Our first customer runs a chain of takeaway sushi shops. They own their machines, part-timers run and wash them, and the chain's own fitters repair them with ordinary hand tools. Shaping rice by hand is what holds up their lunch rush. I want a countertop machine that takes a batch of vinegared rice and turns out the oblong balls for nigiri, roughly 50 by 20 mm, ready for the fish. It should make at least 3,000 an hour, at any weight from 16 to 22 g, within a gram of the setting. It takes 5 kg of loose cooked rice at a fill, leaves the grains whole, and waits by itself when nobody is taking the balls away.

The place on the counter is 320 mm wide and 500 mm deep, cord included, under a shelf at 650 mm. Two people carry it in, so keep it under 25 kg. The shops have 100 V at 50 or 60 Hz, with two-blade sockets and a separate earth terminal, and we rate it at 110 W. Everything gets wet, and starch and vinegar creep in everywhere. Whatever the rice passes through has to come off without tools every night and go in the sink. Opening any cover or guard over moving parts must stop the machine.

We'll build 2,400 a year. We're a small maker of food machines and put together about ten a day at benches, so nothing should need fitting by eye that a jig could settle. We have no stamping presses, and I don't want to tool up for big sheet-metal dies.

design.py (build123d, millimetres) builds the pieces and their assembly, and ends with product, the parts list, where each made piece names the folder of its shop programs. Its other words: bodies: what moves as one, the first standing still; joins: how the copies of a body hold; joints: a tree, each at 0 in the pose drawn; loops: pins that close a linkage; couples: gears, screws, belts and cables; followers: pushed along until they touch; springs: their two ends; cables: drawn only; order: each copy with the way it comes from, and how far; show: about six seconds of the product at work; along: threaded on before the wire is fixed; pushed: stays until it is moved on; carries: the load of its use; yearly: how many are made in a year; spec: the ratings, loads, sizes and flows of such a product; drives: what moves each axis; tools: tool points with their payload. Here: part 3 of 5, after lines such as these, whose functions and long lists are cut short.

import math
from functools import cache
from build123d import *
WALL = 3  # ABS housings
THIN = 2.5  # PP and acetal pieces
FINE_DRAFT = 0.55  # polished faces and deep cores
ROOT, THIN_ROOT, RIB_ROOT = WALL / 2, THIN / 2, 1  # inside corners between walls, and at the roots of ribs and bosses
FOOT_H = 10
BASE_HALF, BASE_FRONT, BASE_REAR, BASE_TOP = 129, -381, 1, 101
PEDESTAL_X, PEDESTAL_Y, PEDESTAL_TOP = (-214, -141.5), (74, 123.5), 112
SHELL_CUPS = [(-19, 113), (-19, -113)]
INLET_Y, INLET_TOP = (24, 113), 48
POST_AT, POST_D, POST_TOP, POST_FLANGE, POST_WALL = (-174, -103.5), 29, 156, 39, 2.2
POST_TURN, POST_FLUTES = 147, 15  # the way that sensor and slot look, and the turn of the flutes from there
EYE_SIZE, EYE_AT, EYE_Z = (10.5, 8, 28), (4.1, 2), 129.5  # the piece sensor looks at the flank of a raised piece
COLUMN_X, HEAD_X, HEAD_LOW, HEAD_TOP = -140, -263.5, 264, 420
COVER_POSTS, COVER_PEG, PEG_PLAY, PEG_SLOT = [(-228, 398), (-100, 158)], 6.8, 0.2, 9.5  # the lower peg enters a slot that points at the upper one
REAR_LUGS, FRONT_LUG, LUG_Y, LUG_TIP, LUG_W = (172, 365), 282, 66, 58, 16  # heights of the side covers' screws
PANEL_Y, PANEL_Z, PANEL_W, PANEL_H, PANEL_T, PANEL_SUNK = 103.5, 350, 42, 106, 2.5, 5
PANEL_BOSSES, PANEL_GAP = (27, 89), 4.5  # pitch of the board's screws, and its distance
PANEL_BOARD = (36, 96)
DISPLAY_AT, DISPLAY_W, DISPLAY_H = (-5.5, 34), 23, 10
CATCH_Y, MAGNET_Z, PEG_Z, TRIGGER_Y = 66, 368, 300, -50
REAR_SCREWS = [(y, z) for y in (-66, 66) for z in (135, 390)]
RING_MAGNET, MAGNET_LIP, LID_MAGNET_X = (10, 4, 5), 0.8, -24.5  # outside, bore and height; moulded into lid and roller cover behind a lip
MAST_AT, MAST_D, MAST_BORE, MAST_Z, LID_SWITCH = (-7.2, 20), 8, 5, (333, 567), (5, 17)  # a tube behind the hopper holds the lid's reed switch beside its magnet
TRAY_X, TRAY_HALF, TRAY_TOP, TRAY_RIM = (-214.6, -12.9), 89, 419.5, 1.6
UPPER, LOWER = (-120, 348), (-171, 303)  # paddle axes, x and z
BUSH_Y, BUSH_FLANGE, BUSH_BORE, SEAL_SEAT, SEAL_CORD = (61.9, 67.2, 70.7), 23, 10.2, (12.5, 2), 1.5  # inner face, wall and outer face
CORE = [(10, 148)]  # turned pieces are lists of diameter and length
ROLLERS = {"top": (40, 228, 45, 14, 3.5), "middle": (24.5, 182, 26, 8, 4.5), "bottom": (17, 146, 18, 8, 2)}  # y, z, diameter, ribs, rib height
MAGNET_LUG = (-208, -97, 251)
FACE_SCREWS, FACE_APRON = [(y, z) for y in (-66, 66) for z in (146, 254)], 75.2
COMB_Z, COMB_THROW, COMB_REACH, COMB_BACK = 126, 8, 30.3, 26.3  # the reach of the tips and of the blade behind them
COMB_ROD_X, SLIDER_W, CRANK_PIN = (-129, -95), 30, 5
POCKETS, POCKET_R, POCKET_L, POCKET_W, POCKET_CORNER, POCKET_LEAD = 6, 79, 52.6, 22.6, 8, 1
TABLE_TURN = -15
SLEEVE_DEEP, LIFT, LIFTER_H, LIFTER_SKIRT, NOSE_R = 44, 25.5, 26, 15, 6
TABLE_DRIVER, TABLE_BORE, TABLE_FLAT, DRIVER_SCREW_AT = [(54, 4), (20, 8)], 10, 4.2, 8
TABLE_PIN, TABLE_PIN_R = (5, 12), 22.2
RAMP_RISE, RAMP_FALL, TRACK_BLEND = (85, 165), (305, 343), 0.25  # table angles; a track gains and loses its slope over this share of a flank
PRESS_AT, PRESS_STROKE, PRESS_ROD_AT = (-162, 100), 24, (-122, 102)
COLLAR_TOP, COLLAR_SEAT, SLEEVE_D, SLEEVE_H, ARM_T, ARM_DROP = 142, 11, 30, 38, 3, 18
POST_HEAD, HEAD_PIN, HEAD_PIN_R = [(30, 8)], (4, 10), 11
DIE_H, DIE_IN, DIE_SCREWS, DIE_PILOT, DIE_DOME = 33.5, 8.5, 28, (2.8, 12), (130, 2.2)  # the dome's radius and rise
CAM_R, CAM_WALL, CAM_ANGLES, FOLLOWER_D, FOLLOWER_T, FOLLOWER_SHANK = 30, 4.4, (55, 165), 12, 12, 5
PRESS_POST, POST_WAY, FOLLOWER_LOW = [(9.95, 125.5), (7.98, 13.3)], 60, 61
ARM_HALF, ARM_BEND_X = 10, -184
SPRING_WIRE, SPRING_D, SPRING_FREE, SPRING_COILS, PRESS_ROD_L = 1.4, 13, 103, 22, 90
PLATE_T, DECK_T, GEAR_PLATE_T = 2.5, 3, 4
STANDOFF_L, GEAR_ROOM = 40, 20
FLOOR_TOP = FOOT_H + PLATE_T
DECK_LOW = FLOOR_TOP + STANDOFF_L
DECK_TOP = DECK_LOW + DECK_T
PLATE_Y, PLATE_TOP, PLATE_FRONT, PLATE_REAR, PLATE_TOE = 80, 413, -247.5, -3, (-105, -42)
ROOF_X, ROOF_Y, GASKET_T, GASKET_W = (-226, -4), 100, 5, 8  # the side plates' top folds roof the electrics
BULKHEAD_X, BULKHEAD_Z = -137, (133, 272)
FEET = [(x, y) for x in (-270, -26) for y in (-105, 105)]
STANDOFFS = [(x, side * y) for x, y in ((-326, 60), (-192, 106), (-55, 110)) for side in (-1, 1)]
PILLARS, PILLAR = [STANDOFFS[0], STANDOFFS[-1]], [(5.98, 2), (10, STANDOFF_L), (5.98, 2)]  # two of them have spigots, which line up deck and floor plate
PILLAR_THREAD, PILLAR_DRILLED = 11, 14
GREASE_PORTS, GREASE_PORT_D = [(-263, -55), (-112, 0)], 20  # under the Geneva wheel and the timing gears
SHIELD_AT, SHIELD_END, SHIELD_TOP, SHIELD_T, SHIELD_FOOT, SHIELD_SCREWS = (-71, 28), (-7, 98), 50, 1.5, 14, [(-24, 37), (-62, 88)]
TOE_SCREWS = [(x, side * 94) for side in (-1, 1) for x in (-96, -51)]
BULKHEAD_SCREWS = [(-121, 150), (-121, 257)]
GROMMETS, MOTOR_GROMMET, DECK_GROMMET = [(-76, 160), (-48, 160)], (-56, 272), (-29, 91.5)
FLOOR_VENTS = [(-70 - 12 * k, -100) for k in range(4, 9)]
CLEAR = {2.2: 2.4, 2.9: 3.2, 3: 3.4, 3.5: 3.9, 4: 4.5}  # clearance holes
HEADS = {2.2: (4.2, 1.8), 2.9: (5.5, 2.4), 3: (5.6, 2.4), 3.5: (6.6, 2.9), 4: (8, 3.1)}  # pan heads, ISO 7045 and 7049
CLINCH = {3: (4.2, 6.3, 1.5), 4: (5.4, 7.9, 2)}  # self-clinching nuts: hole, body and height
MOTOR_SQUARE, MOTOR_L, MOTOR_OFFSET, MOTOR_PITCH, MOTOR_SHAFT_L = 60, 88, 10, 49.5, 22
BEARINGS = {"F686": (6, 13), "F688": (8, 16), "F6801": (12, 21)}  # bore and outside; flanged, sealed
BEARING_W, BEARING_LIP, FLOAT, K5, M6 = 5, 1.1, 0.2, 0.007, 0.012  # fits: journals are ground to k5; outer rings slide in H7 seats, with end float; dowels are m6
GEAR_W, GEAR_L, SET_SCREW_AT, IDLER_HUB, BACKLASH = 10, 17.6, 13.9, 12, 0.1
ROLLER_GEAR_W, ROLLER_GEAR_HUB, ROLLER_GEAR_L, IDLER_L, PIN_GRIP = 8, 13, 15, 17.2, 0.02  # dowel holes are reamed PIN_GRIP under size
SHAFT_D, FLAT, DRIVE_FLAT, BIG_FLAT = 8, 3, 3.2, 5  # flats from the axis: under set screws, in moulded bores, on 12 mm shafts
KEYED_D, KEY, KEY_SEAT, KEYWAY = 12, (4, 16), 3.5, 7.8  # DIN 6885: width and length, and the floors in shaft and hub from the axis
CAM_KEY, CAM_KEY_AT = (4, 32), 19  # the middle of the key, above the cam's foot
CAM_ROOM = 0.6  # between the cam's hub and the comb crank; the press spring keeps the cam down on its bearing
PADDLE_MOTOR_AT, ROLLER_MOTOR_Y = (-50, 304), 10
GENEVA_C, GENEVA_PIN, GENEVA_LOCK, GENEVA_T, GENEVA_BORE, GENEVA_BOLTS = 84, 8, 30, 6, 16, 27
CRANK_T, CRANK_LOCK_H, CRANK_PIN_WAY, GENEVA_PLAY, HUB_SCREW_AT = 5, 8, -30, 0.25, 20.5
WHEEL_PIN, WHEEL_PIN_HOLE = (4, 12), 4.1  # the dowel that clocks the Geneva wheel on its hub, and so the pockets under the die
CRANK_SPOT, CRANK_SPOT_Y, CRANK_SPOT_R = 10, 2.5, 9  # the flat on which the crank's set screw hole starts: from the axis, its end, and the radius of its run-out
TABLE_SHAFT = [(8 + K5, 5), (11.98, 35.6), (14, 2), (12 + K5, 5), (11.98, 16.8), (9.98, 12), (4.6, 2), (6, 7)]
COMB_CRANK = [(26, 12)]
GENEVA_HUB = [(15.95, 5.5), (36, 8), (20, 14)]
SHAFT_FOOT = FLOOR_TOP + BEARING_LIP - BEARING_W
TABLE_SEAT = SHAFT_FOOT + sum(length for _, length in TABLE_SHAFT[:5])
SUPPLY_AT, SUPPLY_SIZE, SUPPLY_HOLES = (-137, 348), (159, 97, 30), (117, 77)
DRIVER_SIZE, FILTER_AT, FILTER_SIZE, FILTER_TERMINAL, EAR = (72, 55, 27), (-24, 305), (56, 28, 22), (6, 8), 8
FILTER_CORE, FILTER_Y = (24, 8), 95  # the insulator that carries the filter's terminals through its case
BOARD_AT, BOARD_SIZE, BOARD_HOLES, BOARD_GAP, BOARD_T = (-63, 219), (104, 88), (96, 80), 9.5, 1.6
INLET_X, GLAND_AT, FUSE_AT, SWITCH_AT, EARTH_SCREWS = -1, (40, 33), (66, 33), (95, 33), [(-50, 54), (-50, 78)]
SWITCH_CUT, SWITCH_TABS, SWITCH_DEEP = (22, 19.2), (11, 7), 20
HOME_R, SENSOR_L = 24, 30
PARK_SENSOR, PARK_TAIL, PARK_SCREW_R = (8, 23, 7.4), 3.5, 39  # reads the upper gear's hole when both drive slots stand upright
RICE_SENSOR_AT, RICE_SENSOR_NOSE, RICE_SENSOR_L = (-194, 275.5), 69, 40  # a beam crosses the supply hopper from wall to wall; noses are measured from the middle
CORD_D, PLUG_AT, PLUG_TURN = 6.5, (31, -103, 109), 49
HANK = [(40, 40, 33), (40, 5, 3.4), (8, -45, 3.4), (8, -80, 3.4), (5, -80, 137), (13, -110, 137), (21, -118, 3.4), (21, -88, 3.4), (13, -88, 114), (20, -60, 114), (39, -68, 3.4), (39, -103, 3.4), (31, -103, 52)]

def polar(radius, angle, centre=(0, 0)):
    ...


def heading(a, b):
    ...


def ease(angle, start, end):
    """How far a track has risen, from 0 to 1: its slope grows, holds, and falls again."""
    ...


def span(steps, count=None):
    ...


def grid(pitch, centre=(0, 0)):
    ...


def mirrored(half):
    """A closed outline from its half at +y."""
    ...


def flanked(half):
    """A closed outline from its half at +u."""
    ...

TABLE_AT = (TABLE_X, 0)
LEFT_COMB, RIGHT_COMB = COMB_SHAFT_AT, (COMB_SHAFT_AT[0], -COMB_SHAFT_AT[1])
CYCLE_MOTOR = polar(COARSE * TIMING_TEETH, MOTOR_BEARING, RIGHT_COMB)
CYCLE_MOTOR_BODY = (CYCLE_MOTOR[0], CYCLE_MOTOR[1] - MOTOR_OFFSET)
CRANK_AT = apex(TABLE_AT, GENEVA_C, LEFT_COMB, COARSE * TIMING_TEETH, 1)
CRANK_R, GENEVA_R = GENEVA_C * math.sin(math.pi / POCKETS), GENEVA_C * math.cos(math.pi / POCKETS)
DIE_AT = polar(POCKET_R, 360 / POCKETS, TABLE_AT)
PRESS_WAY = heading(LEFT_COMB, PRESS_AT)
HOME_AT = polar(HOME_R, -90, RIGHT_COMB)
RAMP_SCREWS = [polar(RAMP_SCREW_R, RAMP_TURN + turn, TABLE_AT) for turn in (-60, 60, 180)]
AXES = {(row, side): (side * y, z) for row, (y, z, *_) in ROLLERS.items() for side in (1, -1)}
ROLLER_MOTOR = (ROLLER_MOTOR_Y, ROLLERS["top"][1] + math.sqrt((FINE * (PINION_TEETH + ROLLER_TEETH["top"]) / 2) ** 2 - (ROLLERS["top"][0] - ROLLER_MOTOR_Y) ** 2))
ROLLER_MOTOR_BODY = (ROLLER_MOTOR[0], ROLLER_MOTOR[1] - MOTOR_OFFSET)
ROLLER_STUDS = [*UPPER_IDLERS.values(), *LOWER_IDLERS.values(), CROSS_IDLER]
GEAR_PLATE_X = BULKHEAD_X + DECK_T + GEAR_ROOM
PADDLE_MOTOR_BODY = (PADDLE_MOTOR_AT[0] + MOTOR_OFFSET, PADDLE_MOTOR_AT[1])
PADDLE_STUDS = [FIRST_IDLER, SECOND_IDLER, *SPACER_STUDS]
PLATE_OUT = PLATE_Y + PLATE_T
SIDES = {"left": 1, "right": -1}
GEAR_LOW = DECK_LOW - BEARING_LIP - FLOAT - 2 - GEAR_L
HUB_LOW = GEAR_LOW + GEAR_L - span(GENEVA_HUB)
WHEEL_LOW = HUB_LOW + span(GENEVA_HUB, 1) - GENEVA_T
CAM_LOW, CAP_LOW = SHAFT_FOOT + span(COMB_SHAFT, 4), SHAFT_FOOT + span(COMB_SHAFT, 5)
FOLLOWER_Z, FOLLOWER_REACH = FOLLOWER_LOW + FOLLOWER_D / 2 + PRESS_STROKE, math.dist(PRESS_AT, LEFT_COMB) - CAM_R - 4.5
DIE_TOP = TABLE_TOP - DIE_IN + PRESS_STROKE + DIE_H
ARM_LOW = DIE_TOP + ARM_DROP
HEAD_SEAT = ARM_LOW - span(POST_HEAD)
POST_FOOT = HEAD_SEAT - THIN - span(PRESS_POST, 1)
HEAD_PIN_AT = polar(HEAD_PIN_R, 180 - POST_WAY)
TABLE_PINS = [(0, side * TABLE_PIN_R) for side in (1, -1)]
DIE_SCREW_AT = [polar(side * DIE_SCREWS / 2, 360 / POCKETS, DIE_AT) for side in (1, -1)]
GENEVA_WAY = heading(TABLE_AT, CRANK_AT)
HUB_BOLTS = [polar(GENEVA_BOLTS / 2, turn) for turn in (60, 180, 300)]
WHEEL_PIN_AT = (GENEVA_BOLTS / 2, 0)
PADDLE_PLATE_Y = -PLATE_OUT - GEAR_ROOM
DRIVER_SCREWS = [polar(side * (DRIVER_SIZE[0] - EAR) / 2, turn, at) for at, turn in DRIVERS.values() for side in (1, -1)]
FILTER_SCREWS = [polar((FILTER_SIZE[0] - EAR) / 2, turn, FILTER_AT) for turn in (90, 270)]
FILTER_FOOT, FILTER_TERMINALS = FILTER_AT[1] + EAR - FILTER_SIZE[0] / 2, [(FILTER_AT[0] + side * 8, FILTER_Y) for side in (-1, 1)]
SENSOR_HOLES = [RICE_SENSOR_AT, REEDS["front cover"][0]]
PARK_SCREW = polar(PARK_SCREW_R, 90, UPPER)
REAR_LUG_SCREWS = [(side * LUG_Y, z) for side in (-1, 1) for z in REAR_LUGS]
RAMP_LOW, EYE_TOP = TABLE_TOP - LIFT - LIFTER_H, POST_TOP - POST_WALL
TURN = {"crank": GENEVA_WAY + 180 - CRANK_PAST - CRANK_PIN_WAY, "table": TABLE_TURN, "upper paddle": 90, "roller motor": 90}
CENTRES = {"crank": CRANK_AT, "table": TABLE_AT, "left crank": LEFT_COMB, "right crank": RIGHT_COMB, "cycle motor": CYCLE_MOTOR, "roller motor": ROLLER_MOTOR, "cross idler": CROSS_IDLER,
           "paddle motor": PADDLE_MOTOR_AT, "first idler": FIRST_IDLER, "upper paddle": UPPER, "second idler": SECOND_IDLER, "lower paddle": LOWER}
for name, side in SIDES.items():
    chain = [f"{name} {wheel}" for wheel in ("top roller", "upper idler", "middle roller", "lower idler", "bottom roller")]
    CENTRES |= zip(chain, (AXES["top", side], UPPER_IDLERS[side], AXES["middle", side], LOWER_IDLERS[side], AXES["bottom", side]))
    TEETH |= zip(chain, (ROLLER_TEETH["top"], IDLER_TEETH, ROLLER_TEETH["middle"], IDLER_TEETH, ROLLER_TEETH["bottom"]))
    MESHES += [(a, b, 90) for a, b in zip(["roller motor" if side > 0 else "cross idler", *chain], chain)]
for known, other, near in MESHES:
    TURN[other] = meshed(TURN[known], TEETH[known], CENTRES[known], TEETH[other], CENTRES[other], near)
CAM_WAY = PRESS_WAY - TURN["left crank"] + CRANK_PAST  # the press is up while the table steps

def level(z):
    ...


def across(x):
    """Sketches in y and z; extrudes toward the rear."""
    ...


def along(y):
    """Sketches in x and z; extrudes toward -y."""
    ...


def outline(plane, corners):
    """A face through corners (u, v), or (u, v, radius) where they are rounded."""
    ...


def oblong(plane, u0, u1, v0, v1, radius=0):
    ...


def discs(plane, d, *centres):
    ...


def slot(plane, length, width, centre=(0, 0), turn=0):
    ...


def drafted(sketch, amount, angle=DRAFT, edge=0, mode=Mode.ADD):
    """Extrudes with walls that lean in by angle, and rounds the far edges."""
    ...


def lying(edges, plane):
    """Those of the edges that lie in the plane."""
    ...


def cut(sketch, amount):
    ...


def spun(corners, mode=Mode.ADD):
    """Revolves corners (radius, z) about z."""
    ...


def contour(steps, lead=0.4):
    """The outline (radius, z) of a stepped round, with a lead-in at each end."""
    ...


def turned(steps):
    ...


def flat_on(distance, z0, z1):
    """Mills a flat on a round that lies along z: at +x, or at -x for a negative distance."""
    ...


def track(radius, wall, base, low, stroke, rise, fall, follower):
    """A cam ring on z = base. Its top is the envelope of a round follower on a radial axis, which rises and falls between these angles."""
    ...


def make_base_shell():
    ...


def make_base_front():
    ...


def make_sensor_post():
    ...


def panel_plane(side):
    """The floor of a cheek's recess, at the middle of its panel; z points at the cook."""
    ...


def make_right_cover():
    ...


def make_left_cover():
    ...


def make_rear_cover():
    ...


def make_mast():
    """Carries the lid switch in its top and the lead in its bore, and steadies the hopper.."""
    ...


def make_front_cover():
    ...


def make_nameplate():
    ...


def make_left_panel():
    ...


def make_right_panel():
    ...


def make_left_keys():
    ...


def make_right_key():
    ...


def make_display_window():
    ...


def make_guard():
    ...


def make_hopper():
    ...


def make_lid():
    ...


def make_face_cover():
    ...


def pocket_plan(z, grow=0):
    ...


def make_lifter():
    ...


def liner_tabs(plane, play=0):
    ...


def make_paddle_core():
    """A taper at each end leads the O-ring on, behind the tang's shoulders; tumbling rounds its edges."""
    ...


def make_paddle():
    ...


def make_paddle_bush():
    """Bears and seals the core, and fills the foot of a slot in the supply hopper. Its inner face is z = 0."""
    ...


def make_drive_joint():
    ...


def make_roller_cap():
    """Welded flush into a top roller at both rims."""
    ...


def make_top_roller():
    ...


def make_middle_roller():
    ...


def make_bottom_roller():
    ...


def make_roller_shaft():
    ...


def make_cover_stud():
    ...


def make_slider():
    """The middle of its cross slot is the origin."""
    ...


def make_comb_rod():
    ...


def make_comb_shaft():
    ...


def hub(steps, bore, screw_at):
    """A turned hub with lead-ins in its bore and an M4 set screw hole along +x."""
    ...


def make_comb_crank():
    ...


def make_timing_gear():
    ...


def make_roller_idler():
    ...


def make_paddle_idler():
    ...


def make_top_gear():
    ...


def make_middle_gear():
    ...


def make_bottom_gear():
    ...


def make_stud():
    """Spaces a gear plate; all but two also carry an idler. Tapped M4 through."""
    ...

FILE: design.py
def crank_plan():
    with BuildSketch() as plan:
        Circle(GENEVA_LOCK + 1)
        add(slot(level(0), CRANK_R + 18, 18, polar(CRANK_R / 2, CRANK_PIN_WAY), CRANK_PIN_WAY))
        fillet([v for v in plan.vertices() if abs(math.hypot(v.X, v.Y) - GENEVA_LOCK - 1) < 0.01 and abs(heading((0, 0), (v.X, v.Y)) - CRANK_PIN_WAY) < 20], 9)
    return plan.sketch


def lock_plan():
    """Holds the wheel still between steps; its hollow side lets the wheel's horns by."""
    with BuildSketch() as plan:
        Circle(GENEVA_LOCK)
        add(discs(level(0), 2 * math.ceil(GENEVA_R + 1), polar(GENEVA_C, CRANK_PIN_WAY)), mode=Mode.SUBTRACT)
        fillet([v for v in plan.vertices() if abs(math.dist((v.X, v.Y), polar(GENEVA_C, CRANK_PIN_WAY)) - math.ceil(GENEVA_R + 1)) < 0.01], 0.5)
    return plan.sketch


def crank_spot():
    """A flat in the hollow side, square to the set screw."""
    return outline(level(CRANK_T), [(CRANK_SPOT, -GENEVA_LOCK), (GENEVA_LOCK, -GENEVA_LOCK), (GENEVA_LOCK, CRANK_SPOT_Y + CRANK_SPOT_R), (CRANK_SPOT, CRANK_SPOT_Y + CRANK_SPOT_R, CRANK_SPOT_R)])


def make_geneva_crank():
    with BuildPart() as crank:
        extrude(crank_plan(), amount=CRANK_T)
        extrude(lock_plan(), amount=CRANK_T + CRANK_LOCK_H)
        cut(crank_spot(), CRANK_LOCK_H)
        holes(level(0), CRANK_T + CRANK_LOCK_H, (SHAFT_D, [(0, 0)]), (GENEVA_PIN - PIN_GRIP, [polar(CRANK_R, CRANK_PIN_WAY)]))
        cut(discs(across(0), 4, (0, CRANK_T + CRANK_LOCK_H / 2)), GENEVA_LOCK)
    return crank.part


def geneva_plan(stock=0):
    """With stock left in its slots and locking hollows."""
    with BuildSketch() as plan:
        Circle(math.ceil(GENEVA_R))
        with PolarLocations(GENEVA_C, POCKETS, GENEVA_WAY):
            Circle(GENEVA_LOCK + GENEVA_PLAY - stock, mode=Mode.SUBTRACT)
        with PolarLocations(GENEVA_C - 0.5, POCKETS, GENEVA_WAY + 180 / POCKETS):
            SlotCenterToCenter(2 * CRANK_R, GENEVA_PIN + 2 * (GENEVA_PLAY - stock), mode=Mode.SUBTRACT)
    return plan.sketch


def make_geneva_wheel(stock=0):
    with BuildPart() as wheel:
        extrude(geneva_plan(stock), amount=GENEVA_T)
        cut(discs(level(0), GENEVA_BORE - stock / 2), GENEVA_T)
        cut(discs(level(0), CLEAR[4], *HUB_BOLTS), GENEVA_T)
        cut(discs(level(0), WHEEL_PIN_HOLE, WHEEL_PIN_AT), GENEVA_T)
    return wheel.part


def make_geneva_hub():
    with BuildPart() as body:
        hub(GENEVA_HUB, BEARINGS["F6801"][0], HUB_SCREW_AT)
        cut(discs(level(0), 4, *HUB_BOLTS), span(GENEVA_HUB, 2))
        cut(discs(level(0), WHEEL_PIN[0] - PIN_GRIP, WHEEL_PIN_AT), span(GENEVA_HUB, 2))
    return body.part


def table_shaft_flats():
    screw = HUB_LOW + HUB_SCREW_AT - SHAFT_FOOT
    upper = span(TABLE_SHAFT, 5) + DRIVER_SCREW_AT
    return [(BIG_FLAT, screw - 3.5, screw + 3.5), (TABLE_FLAT, upper - 3.5, upper + 3.5)]


def make_table_shaft():
    with BuildPart() as shaft:
        turned(TABLE_SHAFT)
        for flat in table_shaft_flats():
            flat_on(*flat)
    return shaft.part


def make_table_driver():
    """Carries the table and turns it by two pins; its flange throws water off the collar."""
    with BuildPart() as driver:
        hub(TABLE_DRIVER, TABLE_BORE, DRIVER_SCREW_AT)
        cut(discs(level(0), TABLE_PIN[0] - PIN_GRIP, *TABLE_PINS), span(TABLE_DRIVER, 1))
    return driver.part


# ---------------------------------------------------------------- press
def make_press_cam(moulded=False):
    """Its keyway is at +x. As moulded it has a cored hole, which is then reamed and broached."""
    low, long, floor, rim = FOLLOWER_LOW - CAM_LOW, CAP_LOW - CAM_LOW - CAM_ROOM, 3.6, CAM_R + CAM_WALL / 2
    with BuildPart() as cam:
        spun([(0, 0), (7, 0), (7.6, 0.6), (rim + 0.6, 0.6), (rim + 0.5, floor), (0, floor)])
        with Locations(Rotation(0, 0, CAM_WAY)):
            add(track(CAM_R, CAM_WALL, floor - 0.5, low, PRESS_STROKE, [-angle for angle in CAM_ANGLES[::-1]], CAM_ANGLES, FOLLOWER_D / 2))
        drafted(discs(level(floor), 18), long - floor, FINE_DRAFT)
        fillet(lying(cam.edges(), level(floor)).filter_by(lambda e: math.hypot(*tuple(e @ 0.5)[:2]) < CAM_R), RIB_ROOT)
        drafted(outline(level(floor), mirrored([(4, 4.8), (KEYWAY + 2.8, 4.8, 2)])), long - floor, FINE_DRAFT)  # backs the keyway
        for way in (CAM_WAY - 40, CAM_WAY + 50):
            drafted(slot(level(floor), CAM_R - 8, 2, polar(CAM_R / 2 + 3.6, way), way), PRESS_STROKE - 6, FINE_DRAFT)
        if moulded:
            drafted(discs(level(long), KEYED_D - 0.4), -long, FINE_DRAFT, mode=Mode.SUBTRACT)
        else:
            cut(discs(level(0), KEYED_D), long)
            cut(oblong(level(0), 0, KEYWAY, -CAM_KEY[0] / 2, CAM_KEY[0] / 2), long)
    return cam.part


def make_follower_arm():
    rod, reach = (PRESS_ROD_AT[0] - PRESS_AT[0], PRESS_ROD_AT[1] - PRESS_AT[1]), FOLLOWER_REACH
    with BuildPart() as arm:
        with BuildSketch() as plan:
            Circle(11)
            add(slot(level(0), math.hypot(*rod) + 16, 16, (rod[0] / 2, rod[1] / 2), heading((0, 0), rod)))
            with PolarLocations(reach / 2, 1, PRESS_WAY + 180):
                Rectangle(reach, 13)
            fillet([v for v in plan.vertices() if 11.5 < math.hypot(v.X, v.Y) < 20], 3)
        extrude(amount=FOLLOWER_T / 2, both=True)
        holes(level(-FOLLOWER_T / 2), FOLLOWER_T, (10, [(0, 0), rod]))
        extrude(discs(Plane((0, 0, 0), z_dir=(*polar(1, POST_WAY), 0)), 3), amount=12, both=True, mode=Mode.SUBTRACT)
        cut(discs(Plane((*polar(reach, PRESS_WAY + 180), 0), z_dir=(*polar(1, PRESS_WAY), 0)), 4), 16)
    return arm.part


def press_post_flats():
    screw = HEAD_SEAT + span(POST_HEAD) / 2 - POST_FOOT
    return [(DRIVE_FLAT, screw - 3.5, screw + 3.5)]

def make_press_post():
    with BuildPart() as post:
        turned(PRESS_POST)
        flat_on(*press_post_flats()[0])
        cut(discs(level(span(PRESS_POST)), 4), -15)
        extrude(discs(across(0), 3, (0, FOLLOWER_Z - POST_FOOT)), amount=6, both=True, mode=Mode.SUBTRACT)
    return post.part


def make_post_head():
    """Seats the die arm and clocks it by a pin."""
    with BuildPart() as head:
        hub(POST_HEAD, SHAFT_D, span(POST_HEAD) / 2)
        cut(discs(level(0), HEAD_PIN[0] - PIN_GRIP, HEAD_PIN_AT), span(POST_HEAD))
    return head.part


def make_sleeve():
    """Keeps rice out of the post's collar."""
    with BuildPart() as sleeve:
        drafted(discs(level(-SLEEVE_H), SLEEVE_D), SLEEVE_H, edge=3)
        drafted(discs(level(-SLEEVE_H), SLEEVE_D - 2 * THIN), SLEEVE_H - THIN, edge=1, mode=Mode.SUBTRACT)
        cut(discs(level(0), SHAFT_D + 0.2), -THIN)
    return sleeve.part


def make_die_arm():
    (x, y), bend, t, way = PRESS_AT, ARM_BEND_X, ARM_T, 360 / POCKETS
    tip = polar(1 - POCKET_L / 2, way, DIE_AT)
    step = [(bend + 6, ARM_LOW), (bend + 6, ARM_LOW + t), (bend - t, ARM_LOW + t, 2 * t), (bend - t, DIE_TOP + t, t), (bend - 8, DIE_TOP + t), (bend - 8, DIE_TOP), (bend, DIE_TOP, 2 * t), (bend, ARM_LOW, t)]
    foot = [(bend - 7, y - ARM_HALF), (bend - 7, y + ARM_HALF), (bend - 27, y + ARM_HALF, 8), (*polar(POCKET_W / 2 - 1, way + 90, tip), 9), (*polar(POCKET_W / 2 - 1, way - 90, tip), 9), (bend - 15, y - ARM_HALF, 3)]
    with BuildPart() as arm:
        extrude(outline(along(y), step), amount=ARM_HALF, both=True)
        extrude(outline(level(ARM_LOW), [(bend + 5, y - ARM_HALF), (x + ARM_HALF, y - ARM_HALF, 8), (x + ARM_HALF, y + ARM_HALF, 8), (bend + 5, y + ARM_HALF)]), amount=t)
        extrude(outline(level(DIE_TOP), foot), amount=t)
        holes(level(ARM_LOW), t, (SHAFT_D, [PRESS_AT]), (HEAD_PIN[0] + 0.1, [(x - HEAD_PIN_R, y)]))
        cut(discs(level(DIE_TOP), 4.6, *DIE_SCREW_AT), t)  # wide, so that the die is centred in a pocket before it is screwed tight
    return arm.part


def die_plan():
    return pocket_plan(0, -1)


def make_die():
    """Solid, so that it holds no wash water."""
    (dome, rise), (pilot, deep) = DIE_DOME, DIE_PILOT
    with BuildPart() as die:
        extrude(die_plan(), amount=-DIE_H)
        extrude(discs(along(0), 2 * dome, (0, rise - DIE_H - dome)), amount=20, both=True, mode=Mode.SUBTRACT)
        cut(discs(level(0), pilot, (DIE_SCREWS / 2, 0), (-DIE_SCREWS / 2, 0)), -deep)
    return die.part


# ---------------------------------------------------------------- frame
def flange(corner, sheet, leg, t, reach, length):
    """A square bend of inner radius t with its leg, from the middle of its outer corner."""
    plane = Plane(corner, x_dir=sheet, z_dir=Vector(sheet).cross(Vector(leg)))
    extrude(outline(plane, [(0, 0, 2 * t), (2 * t + 1, 0), (2 * t + 1, t), (t, t, t), (t, reach), (0, reach)]), amount=length / 2, both=True)


def holes(plane, t, *rows):
    for d, centres in rows:
        cut(discs(plane, d, *centres), t)


def motor_screws(body):
    return grid((MOTOR_PITCH, MOTOR_PITCH), body)


def seat(size):
    return BEARINGS[size][1]


def standoff_holes():
    return (CLEAR[4], [at for at in STANDOFFS if at not in PILLARS]), (6, PILLARS)


def make_floor_plate():
    t, (y0, y1) = PLATE_T, INLET_Y
    with BuildPart() as plate:
        extrude(outline(level(FOOT_H), mirrored([(INLET_X - 2 * t, 123), (-361, 123, 26), (-374, 50, 150)])), amount=t)
        flange((INLET_X, (y0 + y1) / 2, FOOT_H), (-1, 0, 0), (0, 0, 1), t, INLET_TOP - FOOT_H, y1 - y0)
        holes(level(FOOT_H), t, (CLINCH[4][0], FEET + EARTH_SCREWS + SHIELD_SCREWS), *standoff_holes(), (10, TOE_SCREWS), (GREASE_PORT_D, GREASE_PORTS),
              (seat("F686"), [CRANK_AT, LEFT_COMB, RIGHT_COMB]), (seat("F688"), [TABLE_AT]))
        for at in FLOOR_VENTS:
            cut(slot(level(FOOT_H), 4, 26, at), t)
        holes(across(INLET_X), -t, (12.2, [GLAND_AT, FUSE_AT]))
        (y, z), (wide, high) = SWITCH_AT, SWITCH_CUT
        cut(oblong(across(INLET_X), y - wide / 2, y + wide / 2, z - high / 2, z + high / 2), -t)
    return plate.part


def make_deck():
    with BuildPart() as deck:
        extrude(outline(level(DECK_LOW), mirrored([(-8, 119, 3), (-345, 119, 25)])), amount=DECK_T)
        holes(level(DECK_LOW), DECK_T, (CLINCH[4][0], RAMP_SCREWS + SHELL_CUPS), *standoff_holes(), (CLEAR[4], TOE_SCREWS + motor_screws(CYCLE_MOTOR_BODY)), (6.2, [PRESS_ROD_AT]), (8, [HOME_AT]), (12, [PRESS_AT]), (20, [DECK_GROMMET]),
              (seat("F686"), [CRANK_AT]), (seat("F6801"), [TABLE_AT, LEFT_COMB, RIGHT_COMB]), (24, [CYCLE_MOTOR]))
    return deck.part


def make_pillar():
    with BuildPart() as body:
        spun([(0, 0), *contour(PILLAR, 0.3), (0, span(PILLAR))])
        for z in (0, span(PILLAR) - PILLAR_DRILLED):
            cut(discs(level(z), 4), PILLAR_DRILLED)
    return body.part


def make_mains_shield():
    """Fences the mains cores off from the gears."""
    (x0, y0), (x1, y1), t, foot = SHIELD_AT, SHIELD_END, SHIELD_T, SHIELD_FOOT
    with BuildPart() as shield:
        corners = [(x0 + 2 * t, y0 + 2 * t), (x1, y0 + 2 * t), (x1, y0 + foot, 2), (x0 + foot, y0 + foot, 2), (x0 + foot, y1, 2), (x0 + 2 * t, y1)]
        extrude(outline(level(FLOOR_TOP), corners), amount=t)
        flange(((x0 + 3 * t + x1) / 2, y0, FLOOR_TOP), (0, 1, 0), (0, 0, 1), t, SHIELD_TOP - FLOOR_TOP, x1 - x0 - 3 * t)
        flange((x0, (y0 + 3 * t + y1) / 2, FLOOR_TOP), (1, 0, 0), (0, 0, 1), t, SHIELD_TOP - FLOOR_TOP, y1 - y0 - 3 * t)
        holes(level(FLOOR_TOP), t, (CLEAR[4], SHIELD_SCREWS))
    return shield.part


def gasket_corners():
    wide, inner, outer, front, rear = GASKET_W, PLATE_Y + 2 * PLATE_T, ROOF_Y - 1, TRAY_X[0] - 1, TRAY_X[1] + 0.5
    return [(front - wide, inner), (front, inner), (front, outer - wide, 1), (rear, outer - wide, 1), (rear, inner), (rear + wide, inner), (rear + wide, outer, 2), (front - wide, outer, 2)]


def make_gasket():
    """Lies on a top fold under the side cover, and turns liquid toward the middle of the column."""
    with BuildPart() as gasket:
        extrude(outline(level(0), gasket_corners()), amount=GASKET_T)
    return gasket.part


def side_plate(side):
    t, (toe0, toe1), (x0, x1) = PLATE_T, PLATE_TOE, ROOF_X
    front, rear, low, under, column = PLATE_FRONT + 2 * t, PLATE_REAR - 2 * t, DECK_TOP + 2 * t, HEAD_LOW + WALL + 0.5, COLUMN_X + WALL + 0.5
    top, (lower, upper) = PLATE_TOP - 2 * t, (REAR_SCREWS[0][1] - 10, REAR_SCREWS[1][1] + 10)
    corners = [(toe0, low), (rear, low), (rear, upper + 3), (x1, upper + 3), (x1, top), (front, top), (front, under, 1), (column, under, 1), (column, BASE_TOP + 3, 4), (toe0, BASE_TOP + 3, 4)]
    face = along(side * PLATE_OUT)
    with BuildPart() as plate:
        extrude(outline(face, corners), amount=side * t)
        flange((PLATE_FRONT, side * PLATE_OUT, (under + top) / 2), (1, 0, 0), (0, -side, 0), t, PLATE_OUT - CATCH_Y + 12, top - under - 10)
        flange((PLATE_REAR, side * PLATE_OUT, (lower + upper) / 2), (-1, 0, 0), (0, -side, 0), t, 25, upper - lower)
        flange(((x0 + x1) / 2, side * PLATE_Y, PLATE_TOP), (0, 0, -1), (0, side, 0), t, ROOF_Y - PLATE_Y, x1 - x0)
        flange(((toe0 + toe1) / 2, side * PLATE_Y, DECK_TOP), (0, 0, 1), (0, side, 0), t, 22, toe1 - toe0)
        holes(across(PLATE_FRONT), t, (7.8, [(side * CATCH_Y, PEG_Z)]), (CLINCH[4][0], [(side * LUG_Y, FRONT_LUG)]))
        holes(across(PLATE_REAR), -t, (CLINCH[4][0], [at for at in REAR_SCREWS + REAR_LUG_SCREWS if at[0] * side > 0]), (9, [at for at in FACE_SCREWS if at[0] * side > 0]))  # the last let a driver through
        holes(level(DECK_TOP), t, (CLINCH[4][0], [at for at in TOE_SCREWS if at[1] * side > 0]))
        holes(face, side * t, (COVER_PEG + PEG_PLAY, COVER_POSTS[:1]), (CLEAR[4], BULKHEAD_SCREWS + [(x, COMB_Z) for x in COMB_ROD_X]), (20, GROMMETS))
        cut(slot(face, PEG_SLOT, COVER_PEG + PEG_PLAY, COVER_POSTS[1], heading(*COVER_POSTS)), side * t)
        for tab in liner_tabs(face, 0.2):
            extrude(tab, amount=t, dir=(0, -side, 0), mode=Mode.SUBTRACT)
        if side > 0:
            holes(face, t, (CLINCH[3][0], DRIVER_SCREWS + FILTER_SCREWS), (CLEAR[3], grid(SUPPLY_HOLES, SUPPLY_AT)), (20, [MOTOR_GROMMET]), (8, [RICE_SENSOR_AT]))
        else:
            holes(face, -t, (CLINCH[3][0], [*grid(BOARD_HOLES, BOARD_AT), PARK_SCREW]), (CLEAR[4], motor_screws(PADDLE_MOTOR_BODY)), (6, PADDLE_STUDS), (8, SENSOR_HOLES),
                  (seat("F6801"), [UPPER, LOWER]), (24, [PADDLE_MOTOR_AT]))
    return plate.part


def make_left_plate():
    return side_plate(1)


def make_right_plate():
    return side_plate(-1)


def make_bulkhead():
    t, (z0, z1) = DECK_T, BULKHEAD_Z
    with BuildPart() as plate:
        extrude(oblong(across(BULKHEAD_X), 2 * t - PLATE_Y, PLATE_Y - 2 * t, z0, z1), amount=t)
        for side in (1, -1):
            flange((BULKHEAD_X, side * PLATE_Y, (z0 + z1) / 2), (0, -side, 0), (1, 0, 0), t, t + GEAR_ROOM, z1 - z0)
            holes(along(side * PLATE_Y), side * t, (CLINCH[4][0], BULKHEAD_SCREWS))
        holes(across(BULKHEAD_X), t, (CLEAR[2.9], FACE_SCREWS), (6, ROLLER_STUDS), (seat("F688"), AXES.values()))
    return plate.part


def make_roller_gear_plate():
    with BuildPart() as plate:
        extrude(outline(across(GEAR_PLATE_X), flanked([(46, BULKHEAD_Z[0] + 1, 6), (61, 188, 10), (53, 240, 10), (43, BULKHEAD_Z[1] + 3, 6)])), amount=GEAR_PLATE_T)
        holes(across(GEAR_PLATE_X), GEAR_PLATE_T, (CLEAR[4], motor_screws(ROLLER_MOTOR_BODY)), (6, ROLLER_STUDS), (seat("F686"), AXES.values()), (24, [ROLLER_MOTOR]))
    return plate.part


def make_paddle_gear_plate():
    with BuildPart() as plate:
        extrude(outline(along(PADDLE_PLATE_Y), [(-186, 290, 10), (-138, 273, 10), (-72, 300, 10), (-69, 393, 10), (-186, 355, 10)]), amount=DECK_T)
        holes(along(PADDLE_PLATE_Y), DECK_T, (6, PADDLE_STUDS), (seat("F688"), [UPPER, LOWER]))
    return plate.part


# ---------------------------------------------------------------- boards
def board(size, pitch, hole):
    with BuildPart() as laminate:
        extrude(oblong(level(0), -size[0] / 2, size[0] / 2, -size[1] / 2, size[1] / 2), amount=BOARD_T)
        holes(level(0), BOARD_T, (hole, grid(pitch)))
    return laminate.part


def make_main_board():
    return board(BOARD_SIZE, BOARD_HOLES, 3.2)


def make_left_board():
    return board(PANEL_BOARD, PANEL_BOSSES, CLEAR[2.2])


def make_right_board():
    return board(PANEL_BOARD, PANEL_BOSSES, CLEAR[2.2])


# ---------------------------------------------------------------- bought parts
@cache
def pan_screw(d, length):
    head, high = HEADS[d]
    tip = (0.1 * d, 0.8 * d) if d % 1 else (0.39 * d, 0.12 * d)
    with BuildPart() as screw:
        spun([(0, -length), (tip[0], -length), (d / 2, tip[1] - length), (d / 2, 0), (head / 2, 0), (head / 2, high, 0.55 * high), (0, high)])
        with BuildSketch(level(high)):
            with PolarLocations(0, 2, 0, 180):
                Rectangle(0.52 * head, 0.12 * head)
        extrude(amount=-0.6 * high, mode=Mode.SUBTRACT)
    return screw.part


def hexagon(z, flats):
    with BuildSketch(level(z)) as face:
        RegularPolygon(flats / 2, 6, major_radius=False)
    return face.sketch


@cache
def tube(outer, inner, length):
    with BuildPart() as ring:
        spun([(inner / 2, 0), (outer / 2, 0), (outer / 2, length), (inner / 2, length)])
    return ring.part


@cache
def dowel(d, length):
    with BuildPart() as pin:
        turned([(d, length)])
    return pin.part


@cache
def magnet(d, thick):
    with BuildPart() as disc:
        Cylinder(d / 2, thick, align=(Align.CENTER, Align.CENTER, Align.MIN))
    return disc.part


@cache
def nut(d, flats, high):
    with BuildPart() as body:
        extrude(hexagon(0, flats), amount=high)
        cut(discs(level(0), d), high)
    return body.part


def heat_insert(d, length):
    with BuildPart() as insert:
        spun([(d / 2, -length), (d / 2 + 0.5, -length), (d / 2 + 0.5, 0), (d / 2, 0)])
    return insert.part


def make_set_screw():
    with BuildPart() as screw:
        spun([(0, -5), (1.5, -5), (2, -4.5), (2, 0), (0, 0)])
        cut(hexagon(0, 2), -2)
    return screw.part


def make_thumb_screw():
    with BuildPart() as screw:
        spun([(0, -10), (1.6, -10), (2, -9.6), (2, 0), (7.6, 0), (8, 0.4), (8, 3.1), (7.6, 3.5), (0, 3.5)])
        with BuildSketch():
            with PolarLocations(8, 30):
                Rectangle(0.6, 0.6, rotation=45)
        extrude(amount=3.5, mode=Mode.SUBTRACT)
    return screw.part


def make_wing_nut():
    with BuildPart() as body:
        extrude(outline(along(0), flanked([(3, 1.8), (7.8, 5), (10, 9, 1.2), (7.5, 10.7, 1.2), (3.2, 5)])), amount=0.8, both=True)
        spun([(0, 0), (4, 0), (3.2, 5.2), (0, 5.2)])
        cut(discs(level(0), 4), 6)
    return body.part


def make_shoulder_screw():
    with BuildPart() as screw:
        spun([(0, -11), (2.4, -11), (3, -10.4), (3, 0), (3.99, 0), (3.99, PRESS_ROD_L), (6.5, PRESS_ROD_L), (6.5, PRESS_ROD_L + 5.5), (0, PRESS_ROD_L + 5.5)])
        cut(hexagon(PRESS_ROD_L + 5.5, 4), -3.3)
    return screw.part


def make_standoff():
    with BuildPart() as standoff:
        extrude(hexagon(0, 7), amount=STANDOFF_L)
        for z in (0, STANDOFF_L - 10):
            cut(discs(level(z), 4), 10)
    return standoff.part


@cache
def clinch_nut(d):
    hole, body, high = CLINCH[d]
    with BuildPart() as ring:
        spun([(d / 2, -0.9), (hole / 2, -0.9), (hole / 2, 0), (body / 2, 0), (body / 2, high), (d / 2, high)])
    return ring.part


def make_lock_nut():
    with BuildPart() as body:
        extrude(hexagon(0, 10), amount=5.2)
        spun([(0, 5.2), (4.7, 5.2), (4, 7), (0, 7)])
        cut(discs(level(0), 6), 7)
    return body.part


def make_foot():
    with BuildPart() as foot:
        spun([(2.15, 0), (10, 0), (8.5, -FOOT_H, 1.1), (4.5, -FOOT_H), (4.5, -2.8), (2.15, -2.8)])
    return foot.part


def race(bore):  # the row of balls between the rings
    middle = BEARING_LIP - BEARING_W / 2
    return [(bore / 2 + 1.4, middle - 0.8), (bore / 2 + 2.2, middle), (bore / 2 + 1.4, middle + 0.8)]


@cache
def bearing_outer(size):
    """Its flange lies on z = 0, and the ring goes down into the plate."""
    bore, outside = BEARINGS[size]
    low, r = BEARING_LIP - BEARING_W, outside / 2
    with BuildPart() as ring:
        spun([(bore / 2 + 1.45, low + 0.2), (r - 1, low + 0.2), (r - 1, low), (r, low), (r, 0), (r + 1, 0), (r + 1, BEARING_LIP), (r - 1, BEARING_LIP), (r - 1, BEARING_LIP - 0.2), (bore / 2 + 1.45, BEARING_LIP - 0.2),
              *[(x + 0.05, z) for x, z in race(bore)[::-1]]])
    return ring.part


@cache
def bearing_inner(size):
    r = BEARINGS[size][0] / 2
    with BuildPart() as ring:
        spun([(r, BEARING_LIP - BEARING_W, 0.25), (r + 1.4, BEARING_LIP - BEARING_W), *race(2 * r), (r + 1.4, BEARING_LIP), (r, BEARING_LIP, 0.25)])
    return ring.part


def bush(bore, rim, length):
    r = bore / 2
    with BuildPart() as body:
        spun([(r, 1 - length), (r + 0.8, 1 - length), (r + 1, 1.6 - length), (r + 1, 0), (rim / 2, 0), (rim / 2, 1), (r + 0.3, 1), (r, 0.7)])
    return body.part


def make_v_ring():
    with BuildPart() as ring:
        spun([(3.85, -5.5), (6, -5.5), (6, -2.2), (4.9, -2.2), (7, -0.2), (6.6, 0.3), (3.85, -2)])
    return ring.part


def make_cam_follower():
    with BuildPart() as follower:
        spun([(0, -11), (2, -11), (2, 0), (3.8, 0), (3.8, 0.5), (FOLLOWER_D / 2, 0.5, 0.6), (FOLLOWER_D / 2, 8.5, 0.6), (0, 8.5)])
        cut(hexagon(8.5, 2.5), -2.5)
    return follower.part


def grommet(hole, bore, rim, t):
    lip = rim / 2
    with BuildPart() as ring:
        spun([(bore / 2, -t - 2, 0.4), (lip, -t - 2, 0.8), (lip, -t, 0.8), (hole / 2, -t), (hole / 2, 0), (lip, 0, 0.8), (lip, 2, 0.8), (bore / 2, 2, 0.4)])
    return ring.part


def make_motor_case():
    """The output shaft stands on the origin and points to +z."""
    half, head = MOTOR_SQUARE / 2, 38
    with BuildPart() as case:
        extrude(oblong(level(0), -MOTOR_OFFSET - half, half - MOTOR_OFFSET, -half, half, 4), amount=-head)
        extrude(discs(level(-head), MOTOR_SQUARE - 2, (-MOTOR_OFFSET, 0)), amount=head - MOTOR_L)
        chamfer(case.edges().sort_by(Axis.Z)[0], 2)
        extrude(discs(level(0), 23.95), amount=2)
        cut(discs(level(2), SHAFT_D + 0.1), -14)
        cut(discs(level(0), 4, *motor_screws((-MOTOR_OFFSET, 0))), -9)
    return case.part


def make_motor_shaft():
    with BuildPart() as shaft:
        spun([(0, -11.9), (SHAFT_D / 2, -11.9), (SHAFT_D / 2, MOTOR_SHAFT_L - 0.4), (SHAFT_D / 2 - 0.4, MOTOR_SHAFT_L), (0, MOTOR_SHAFT_L)])
        flat_on(FLAT, MOTOR_SHAFT_L - 17, MOTOR_SHAFT_L)
    return shaft.part


def eared_box(size):
    long, wide, high = size
    with BuildPart() as box:
        extrude(oblong(level(0), -long / 2, long / 2, -wide / 2, wide / 2, 2), amount=2)
        extrude(oblong(level(2), EAR - long / 2, long / 2 - EAR, -wide / 2, wide / 2, 2), amount=high - 2)
        holes(level(0), 2, (CLEAR[3], [(side * (long - EAR) / 2, 0) for side in (1, -1)]))
    return box.part


def make_line_filter():
    (wide, thick), middle = FILTER_CORE, FILTER_Y - PLATE_OUT
    with BuildPart() as case:
        add(eared_box(FILTER_SIZE))
        cut(oblong(across(-FILTER_SIZE[0] / 2), -wide / 2, wide / 2, middle - thick / 2, middle + thick / 2), FILTER_SIZE[0])
    return case.part


def make_filter_terminals():
    (wide, thick), (d, length) = FILTER_CORE, FILTER_TERMINAL
    with BuildPart() as core:
        extrude(oblong(level(0), -wide / 2, wide / 2, -thick / 2, thick / 2), amount=FILTER_SIZE[0] - 2 * EAR)
        extrude(discs(level(0), d, *[(x - FILTER_AT[0], 0) for x, _ in FILTER_TERMINALS]), amount=-length)
    return core.part


def make_power_supply():
    long, wide, high = SUPPLY_SIZE
    with BuildPart() as supply:
        extrude(oblong(level(0), -long / 2, long / 2, -wide / 2, wide / 2, 1), amount=high)
        cut(oblong(level(high), long / 2 - 17, long, -wide, wide), -16)  # terminal strip
        with BuildSketch(level(high)):
            with Locations((-8, 0)):
                with GridLocations(9, 0, 13, 1):
                    SlotOverall(70, 3, rotation=90)
        extrude(amount=-1, mode=Mode.SUBTRACT)
        holes(level(0), 4.5, (3, grid(SUPPLY_HOLES)))
    return supply.part


def make_gland():
    with BuildPart() as gland:
        spun([(0, -8), (6, -8), (6, 5.5), (8.3, 5.5), (8.3, 17), (6, 22), (0, 22)])
        extrude(hexagon(0, 15), amount=3.5)
        cut(discs(level(-8), CORD_D), 30)
        extrude(discs(level(6), CORD_D) - discs(level(6), CORD_D - 1.2), amount=13)  # its seal, drawn tight
    return gland.part


def make_fuse_holder():
    with BuildPart() as holder:
        spun([(0, -24), (5, -24), (5, -11), (6, -11), (6, 0), (7.5, 0), (7.5, 3), (5.5, 3), (5.5, 8, 1), (0, 8)])
        for v in (-3, 3):
            extrude(oblong(level(-24), -1.4, 1.4, v - 0.3, v + 0.3), amount=-6)
    return holder.part


def make_mains_switch():
    (wide, high), (pitch, step) = SWITCH_CUT, SWITCH_TABS
    with BuildPart() as switch:
        extrude(oblong(level(0), -wide / 2 - 1, wide / 2 + 1, -high / 2 - 0.9, high / 2 + 0.9, 1), amount=2)
        extrude(oblong(level(0), 0.15 - wide / 2, wide / 2 - 0.15, 0.15 - high / 2, high / 2 - 0.15), amount=-12.5)
        extrude(outline(across(0), [(-8, 2), (8, 2), (8, 5), (0, 2.6), (-8, 2.6)]), amount=wide / 2 - 1, both=True)  # rocker
        extrude(outline(across(0), flanked([(high / 2 - 0.2, -8), (high / 2 + 0.5, -PLATE_T - 0.4), (high / 2 - 0.2, -PLATE_T + 0.1)])), amount=4.5, both=True)  # snap wedges
        for u, v in grid((pitch, step), (0, step / 2)):
            extrude(oblong(level(-12.5), u - 2.4, u + 2.4, v - 0.4, v + 0.4), amount=12.5 - SWITCH_DEEP)
    return switch.part


def make_earth_terminal():
    with BuildPart() as terminal:
        extrude(discs(level(0), 8) + oblong(level(0), 0, 8, -1.4, 1.4), amount=0.75)
        extrude(discs(across(7), 3.6, (0, 1.9)), amount=10)
        cut(discs(level(0), 4.3), 1)
    return terminal.part


def make_piece_sensor():
    """Its top is z = 0."""
    deep, wide, high = EYE_SIZE
    with BuildPart() as sensor:
        extrude(oblong(level(0), -deep / 2, deep / 2, -wide / 2, wide / 2, 0.5), amount=-high)
        extrude(discs(across(deep / 2), 5, (0, EYE_Z - EYE_TOP)), amount=0.5)  # lens
    return sensor.part


def make_park_sensor():
    """The middle of its sensing face stands over the origin."""
    wide, long, high = PARK_SENSOR
    with BuildPart() as sensor:
        extrude(oblong(level(0), -wide / 2, long - wide / 2, -wide / 2, wide / 2, 0.5), amount=high)
        cut(oblong(level(PARK_TAIL), PARK_SCREW_R - HOME_R - wide / 2, long, -wide, wide), high)
        cut(discs(level(0), 3.1, (PARK_SCREW_R - HOME_R, 0)), high)
    return sensor.part


def parallel_key(wide, length):
    with BuildPart() as key:
        extrude(slot(level(0), length, wide), amount=wide)
        chamfer(key.edges().filter_by(Plane.XY), 0.2)
    return key.part


def make_seal():
    with BuildPart() as ring:
        Torus((CORE[0][0] + SEAL_CORD) / 2, SEAL_CORD / 2)
    return ring.part


def make_port_plug():
    r, deep = GREASE_PORT_D / 2, 8.7
    with BuildPart() as plug:
        spun([(0, 1.5), (r + 2, 1.2), (r + 2, 0), (r - 0.05, 0), (r - 0.05, -PLATE_T), (r + 0.4, -PLATE_T - 0.5), (r - 0.55, -deep), (r - 1.25, -deep), (r - 1.25, 0), (0, 0)])
        with BuildSketch(level(-0.8)):
            with PolarLocations(r, 6):
                Rectangle(4, 2)
        extrude(amount=-deep, mode=Mode.SUBTRACT)
    return plug.part


def make_cord():
    x, y, z = PLUG_AT
    with BuildPart() as cord:
        with BuildLine() as run:
            FilletPolyline((INLET_X - 11, *GLAND_AT), *HANK, (x, y, z - 30), radius=11)
        sweep(discs(across(INLET_X - 11), CORD_D, GLAND_AT), path=run.wire())
    return cord.part


def make_plug():
    """JIS C 8303; its face is z = 0."""
    with BuildPart() as plug:
        loft([oblong(level(z), -long, long, -wide, wide, 3) for z, long, wide in ((0, 12, 8), (-3, 12, 8), (-3.5, 10.5, 7), (-18, 8, 6.5), (-19, 10, 7.5), (-22, 10, 7.5))], ruled=True)
        ribs = [(r - 0.25 * k, -22 - 3 * k - dz) for k in range(6) for r, dz in ((4.9, 0), (4.9, 1), (5.9, 1), (5.9, 3))]
        spun([(0, -22), *ribs, (CORD_D / 2, -40), (CORD_D / 2, -30), (0, -30)])
    return plug.part


def make_plug_blade():
    with BuildPart() as blade:
        extrude(outline(across(0), flanked([(3.15, 0), (3.15, 16, 1.5)])), amount=0.75, both=True)
        extrude(discs(across(0), 3, (0, 11.7)), amount=1, both=True, mode=Mode.SUBTRACT)
    return blade.part


# ---------------------------------------------------------------- places
FLIP = Rotation(180, 0, 0)


def upright(at, z, turn=0):
    return Location((*at, z), (0, 0, turn))


def rearward(at, x, turn=0):
    return across(x).location * upright(at, 0, turn)


def outward(side, at, half, turn=0):
    """At x and z, this far to one side, with the piece's z pointing away from the middle."""
    return along(side * half).location * upright(at, 0, turn) * (FLIP if side > 0 else Location())


TRAINS = {"cycle": ["cycle motor", "right crank", "left crank", "crank", "table"], "paddles": ["paddle motor", "first idler", "upper paddle", "second idler", "lower paddle"]}
TRAINS["rollers"] = [name for name in CENTRES if name not in TRAINS["cycle"] + TRAINS["paddles"]]
ROLLER_NAMES = [f"{side} {row} roller" for row in ROLLERS for side in SIDES]
ROLLER_IDLERS = [f"{side} {row} idler" for row in ("upper", "lower") for side in SIDES] + ["cross idler"]
PADDLES, PADDLE_IDLERS, COMB_CRANKS = ["upper paddle", "lower paddle"], ["first idler", "second idler"], ["left crank", "right crank"]
TIMED, MOTORS = ["crank", *COMB_CRANKS, "cycle motor"], ["cycle motor", "paddle motor", "roller motor"]
GEAR_FRONT = BULKHEAD_X + DECK_T


def on(name, where, turn=None):
    """On a shaft's axis at z, x or y."""
    at, turn = CENTRES[name], TURN[name] if turn is None else turn
    return upright(at, where, turn) if name in TRAINS["cycle"] else rearward(at, where, turn) if name in TRAINS["rollers"] else outward(-1, at, -where, turn)


def gear_place(name):
    if name in TRAINS["paddles"]:
        return on(name, PADDLE_PLATE_Y + BEARING_LIP + FLOAT) * FLIP
    return on(name, GEAR_LOW if name in TRAINS["cycle"] else GEAR_FRONT + BEARING_LIP)


def motor_place(name, turn=None):
    return on(name, -PLATE_Y, turn) if name == "paddle motor" else on(name, DECK_TOP if name == "cycle motor" else GEAR_PLATE_X + GEAR_PLATE_T, turn) * FLIP


def set_screw_place(hub_place, z, flat=FLAT):
    return hub_place * Location((flat + 5, 0, z), (0, 90, 0))


def lifter_angle(k):
    return TABLE_TURN + 360 * k / POCKETS


def lifter_up(k):
    angle = lifter_angle(k) % 360
    return LIFT * (ease(angle, *RAMP_RISE) - ease(angle, *RAMP_FALL))


def panel_place(side, depth=0):
    return panel_plane(side).location * Pos(0, 0, depth)


# size, place, the shaft that runs in it, and the plate that holds it
SEATS = [("F688" if name == "table" else "F686", on(name, FLOOR_TOP), name, "Floor plate-1") for name in TRAINS["cycle"][1:]]
SEATS += [("F686" if name == "crank" else "F6801", on(name, DECK_LOW - FLOAT) * FLIP, name, "Deck-1") for name in TRAINS["cycle"][1:]]
SEATS += [("F688", on(name, GEAR_FRONT), name, "Bulkhead-1") for name in ROLLER_NAMES] + [("F686", on(name, GEAR_PLATE_X - FLOAT) * FLIP, name, "Roller gear plate-1") for name in ROLLER_NAMES]
SEATS += [("F6801", on(name, -PLATE_OUT), name, "Right plate-1") for name in PADDLES] + [("F688", on(name, PADDLE_PLATE_Y + FLOAT) * FLIP, name, "Paddle gear plate-1") for name in PADDLES]
CRANK_PLACE, CAP_PLACES = on("crank", WHEEL_LOW - CRANK_T - 1), [on(name, CAP_LOW) for name in COMB_CRANKS]
GEARED = TIMED + PADDLES + ["paddle motor", "roller motor"]

SET_SCREWS = {f"{name} gear": set_screw_place(gear_place(name), SET_SCREW_AT, KEY_SEAT + KEY[0] if name in PADDLES else FLAT) for name in GEARED}
SET_SCREWS |= {name: set_screw_place(place, span(COMB_CRANK) / 2) for name, place in zip(COMB_CRANKS, CAP_PLACES)}
SET_SCREWS |= {"crank": set_screw_place(CRANK_PLACE, CRANK_T + CRANK_LOCK_H / 2), "table": set_screw_place(on("table", HUB_LOW), HUB_SCREW_AT, BIG_FLAT)}
DRIVER_PLACE, HEAD_PLACE = on("table", TABLE_SEAT), upright(PRESS_AT, HEAD_SEAT, POST_WAY)
SET_SCREWS |= {"table driver": set_screw_place(DRIVER_PLACE, DRIVER_SCREW_AT, TABLE_FLAT), "post head": set_screw_place(HEAD_PLACE, span(POST_HEAD) / 2, DRIVE_FLAT)}

# Clinch nuts: the place of each, and the plate that holds it
FRAME_SIDE = {True: "Left plate-1", False: "Right plate-1"}
M4_NUTS = [(upright(at, FLOOR_TOP), "Floor plate-1") for at in FEET] + [(upright(at, FOOT_H) * FLIP, "Floor plate-1") for at in EARTH_SCREWS + SHIELD_SCREWS]
M4_NUTS += [(upright(at, DECK_LOW) * FLIP, "Deck-1") for at in RAMP_SCREWS + SHELL_CUPS]
M4_NUTS += [(outward(side, at, PLATE_Y - DECK_T) * FLIP, "Bulkhead-1") for side in (-1, 1) for at in BULKHEAD_SCREWS]
M4_NUTS += [(upright(at, DECK_TOP + PLATE_T), FRAME_SIDE[at[1] > 0]) for at in TOE_SCREWS] + [(rearward(at, PLATE_REAR - PLATE_T) * FLIP, FRAME_SIDE[at[0] > 0]) for at in REAR_SCREWS + REAR_LUG_SCREWS]
M4_NUTS += [(rearward((side * LUG_Y, FRONT_LUG), PLATE_FRONT + PLATE_T), FRAME_SIDE[side > 0]) for side in (-1, 1)]
M3_NUTS = [(outward(1, at, PLATE_Y) * FLIP, "Left plate-1") for at in DRIVER_SCREWS + FILTER_SCREWS] + [(outward(-1, PARK_SCREW, PLATE_Y) * FLIP, "Right plate-1")]

COVER_MAGNET_PLACE = outward(-1, MAGNET_LUG[::2], -MAGNET_LUG[1] - MAGNET_LIP) * FLIP
BUSH_PLACES = [outward(side, at, BUSH_Y[0]) * Rotation(0, 0, 180 * (side > 0)) for at in (UPPER, LOWER) for side in (1, -1)]
LUG_PLACES = {side: [*(rearward((side * LUG_Y, z), 0) for z in REAR_LUGS), rearward((side * LUG_Y, FRONT_LUG), PLATE_FRONT - WALL) * FLIP] for side in (-1, 1)}
FOLLOWER_PLACE = Plane((*polar(-FOLLOWER_REACH, PRESS_WAY, PRESS_AT), FOLLOWER_Z), z_dir=(*polar(-1, PRESS_WAY), 0)).location
POST_PLACE, PLUG_PLACE = upright(POST_AT, PEDESTAL_TOP, POST_TURN), Location(PLUG_AT, (0, 0, PLUG_TURN))
BOARD_FACE = PLATE_OUT + BOARD_GAP + BOARD_T

if __name__ == "__main__":
    stud, set_screw, roller_shaft, lifter, timing_gear, v_ring = make_stud(), make_set_screw(), make_roller_shaft(), make_lifter(), make_timing_gear(), make_v_ring()
    top_roller, roller_cap, middle_roller, bottom_roller = make_top_roller(), make_roller_cap(), make_middle_roller(), make_bottom_roller()
    top_gear, middle_gear, bottom_gear = make_top_gear(), make_middle_gear(), make_bottom_gear()
    roller_idler, paddle_idler, paddle, paddle_core, drive_joint = make_roller_idler(), make_paddle_idler(), make_paddle(), make_paddle_core(), make_drive_joint()
    comb_shaft, comb_crank, comb_rod, slider, cover_stud = make_comb_shaft(), make_comb_crank(), make_comb_rod(), make_slider(), make_cover_stud()
    paddle_bush, seal, key, gasket, spacer, port_plug = make_paddle_bush(), make_seal(), parallel_key(*KEY), make_gasket(), make_pillar(), make_port_plug()
    motor_case, motor_shaft, driver, foot, standoff, earth_terminal = make_motor_case(), make_motor_shaft(), eared_box(DRIVER_SIZE), make_foot(), make_standoff(), make_earth_terminal()
    wing_nut, thumb_screw, wall_grommet, sensor, blade = make_wing_nut(), make_thumb_screw(), grommet(20, 15, 25, PLATE_T), dowel(8, SENSOR_L), make_plug_blade()
    assembly = Compound(children=[
        make_floor_plate(),  # Floor plate-1
        make_deck(),  # Deck-1
        make_left_plate(),  # Left plate-1
        make_right_plate(),  # Right plate-1
        make_bulkhead(),  # Bulkhead-1
        make_roller_gear_plate(),  # Roller gear plate-1
        make_paddle_gear_plate(),  # Paddle gear plate-1
        *[upright(at, FLOOR_TOP - PILLAR[0][1]) * spacer for at in PILLARS],  # Pillar
        make_mains_shield(),  # Mains shield-1
        *[place * gasket for place in (Pos(0, 0, PLATE_TOP), Pos(0, 0, PLATE_TOP + GASKET_T) * FLIP)],  # Gasket
        make_base_shell(),  # Base shell-1
        make_base_front(),  # Base front-1
        POST_PLACE * make_sensor_post(),  # Sensor post-1
        make_right_cover(),  # Right cover-1
        make_left_cover(),  # Left cover-1
        make_rear_cover(),  # Rear cover-1
        make_front_cover(),  # Front cover-1
        make_nameplate(),  # Nameplate-1
        make_face_cover(),  # Face cover-1
        make_guard(),  # Guard-1
        panel_place(1) * make_left_panel(),  # Left panel-1
        panel_place(-1) * make_right_panel(),  # Right panel-1
        panel_place(1) * make_left_keys(),  # Left keys-1
        panel_place(-1) * make_right_key(),  # Right key-1
        panel_place(1, PANEL_T - 1) * Pos(*DISPLAY_AT) * make_display_window(),  # Display window-1
        panel_place(1, -PANEL_GAP - BOARD_T) * make_left_board(),  # Left board-1
        panel_place(-1, -PANEL_GAP - BOARD_T) * make_right_board(),  # Right board-1
        outward(-1, BOARD_AT, BOARD_FACE - BOARD_T) * make_main_board(),  # Main board-1
        make_lid(),  # Lid-1
        make_hopper(),  # Hopper-1
        Pos(*MAST_AT, MAST_Z[0]) * make_mast(),  # Mast-1
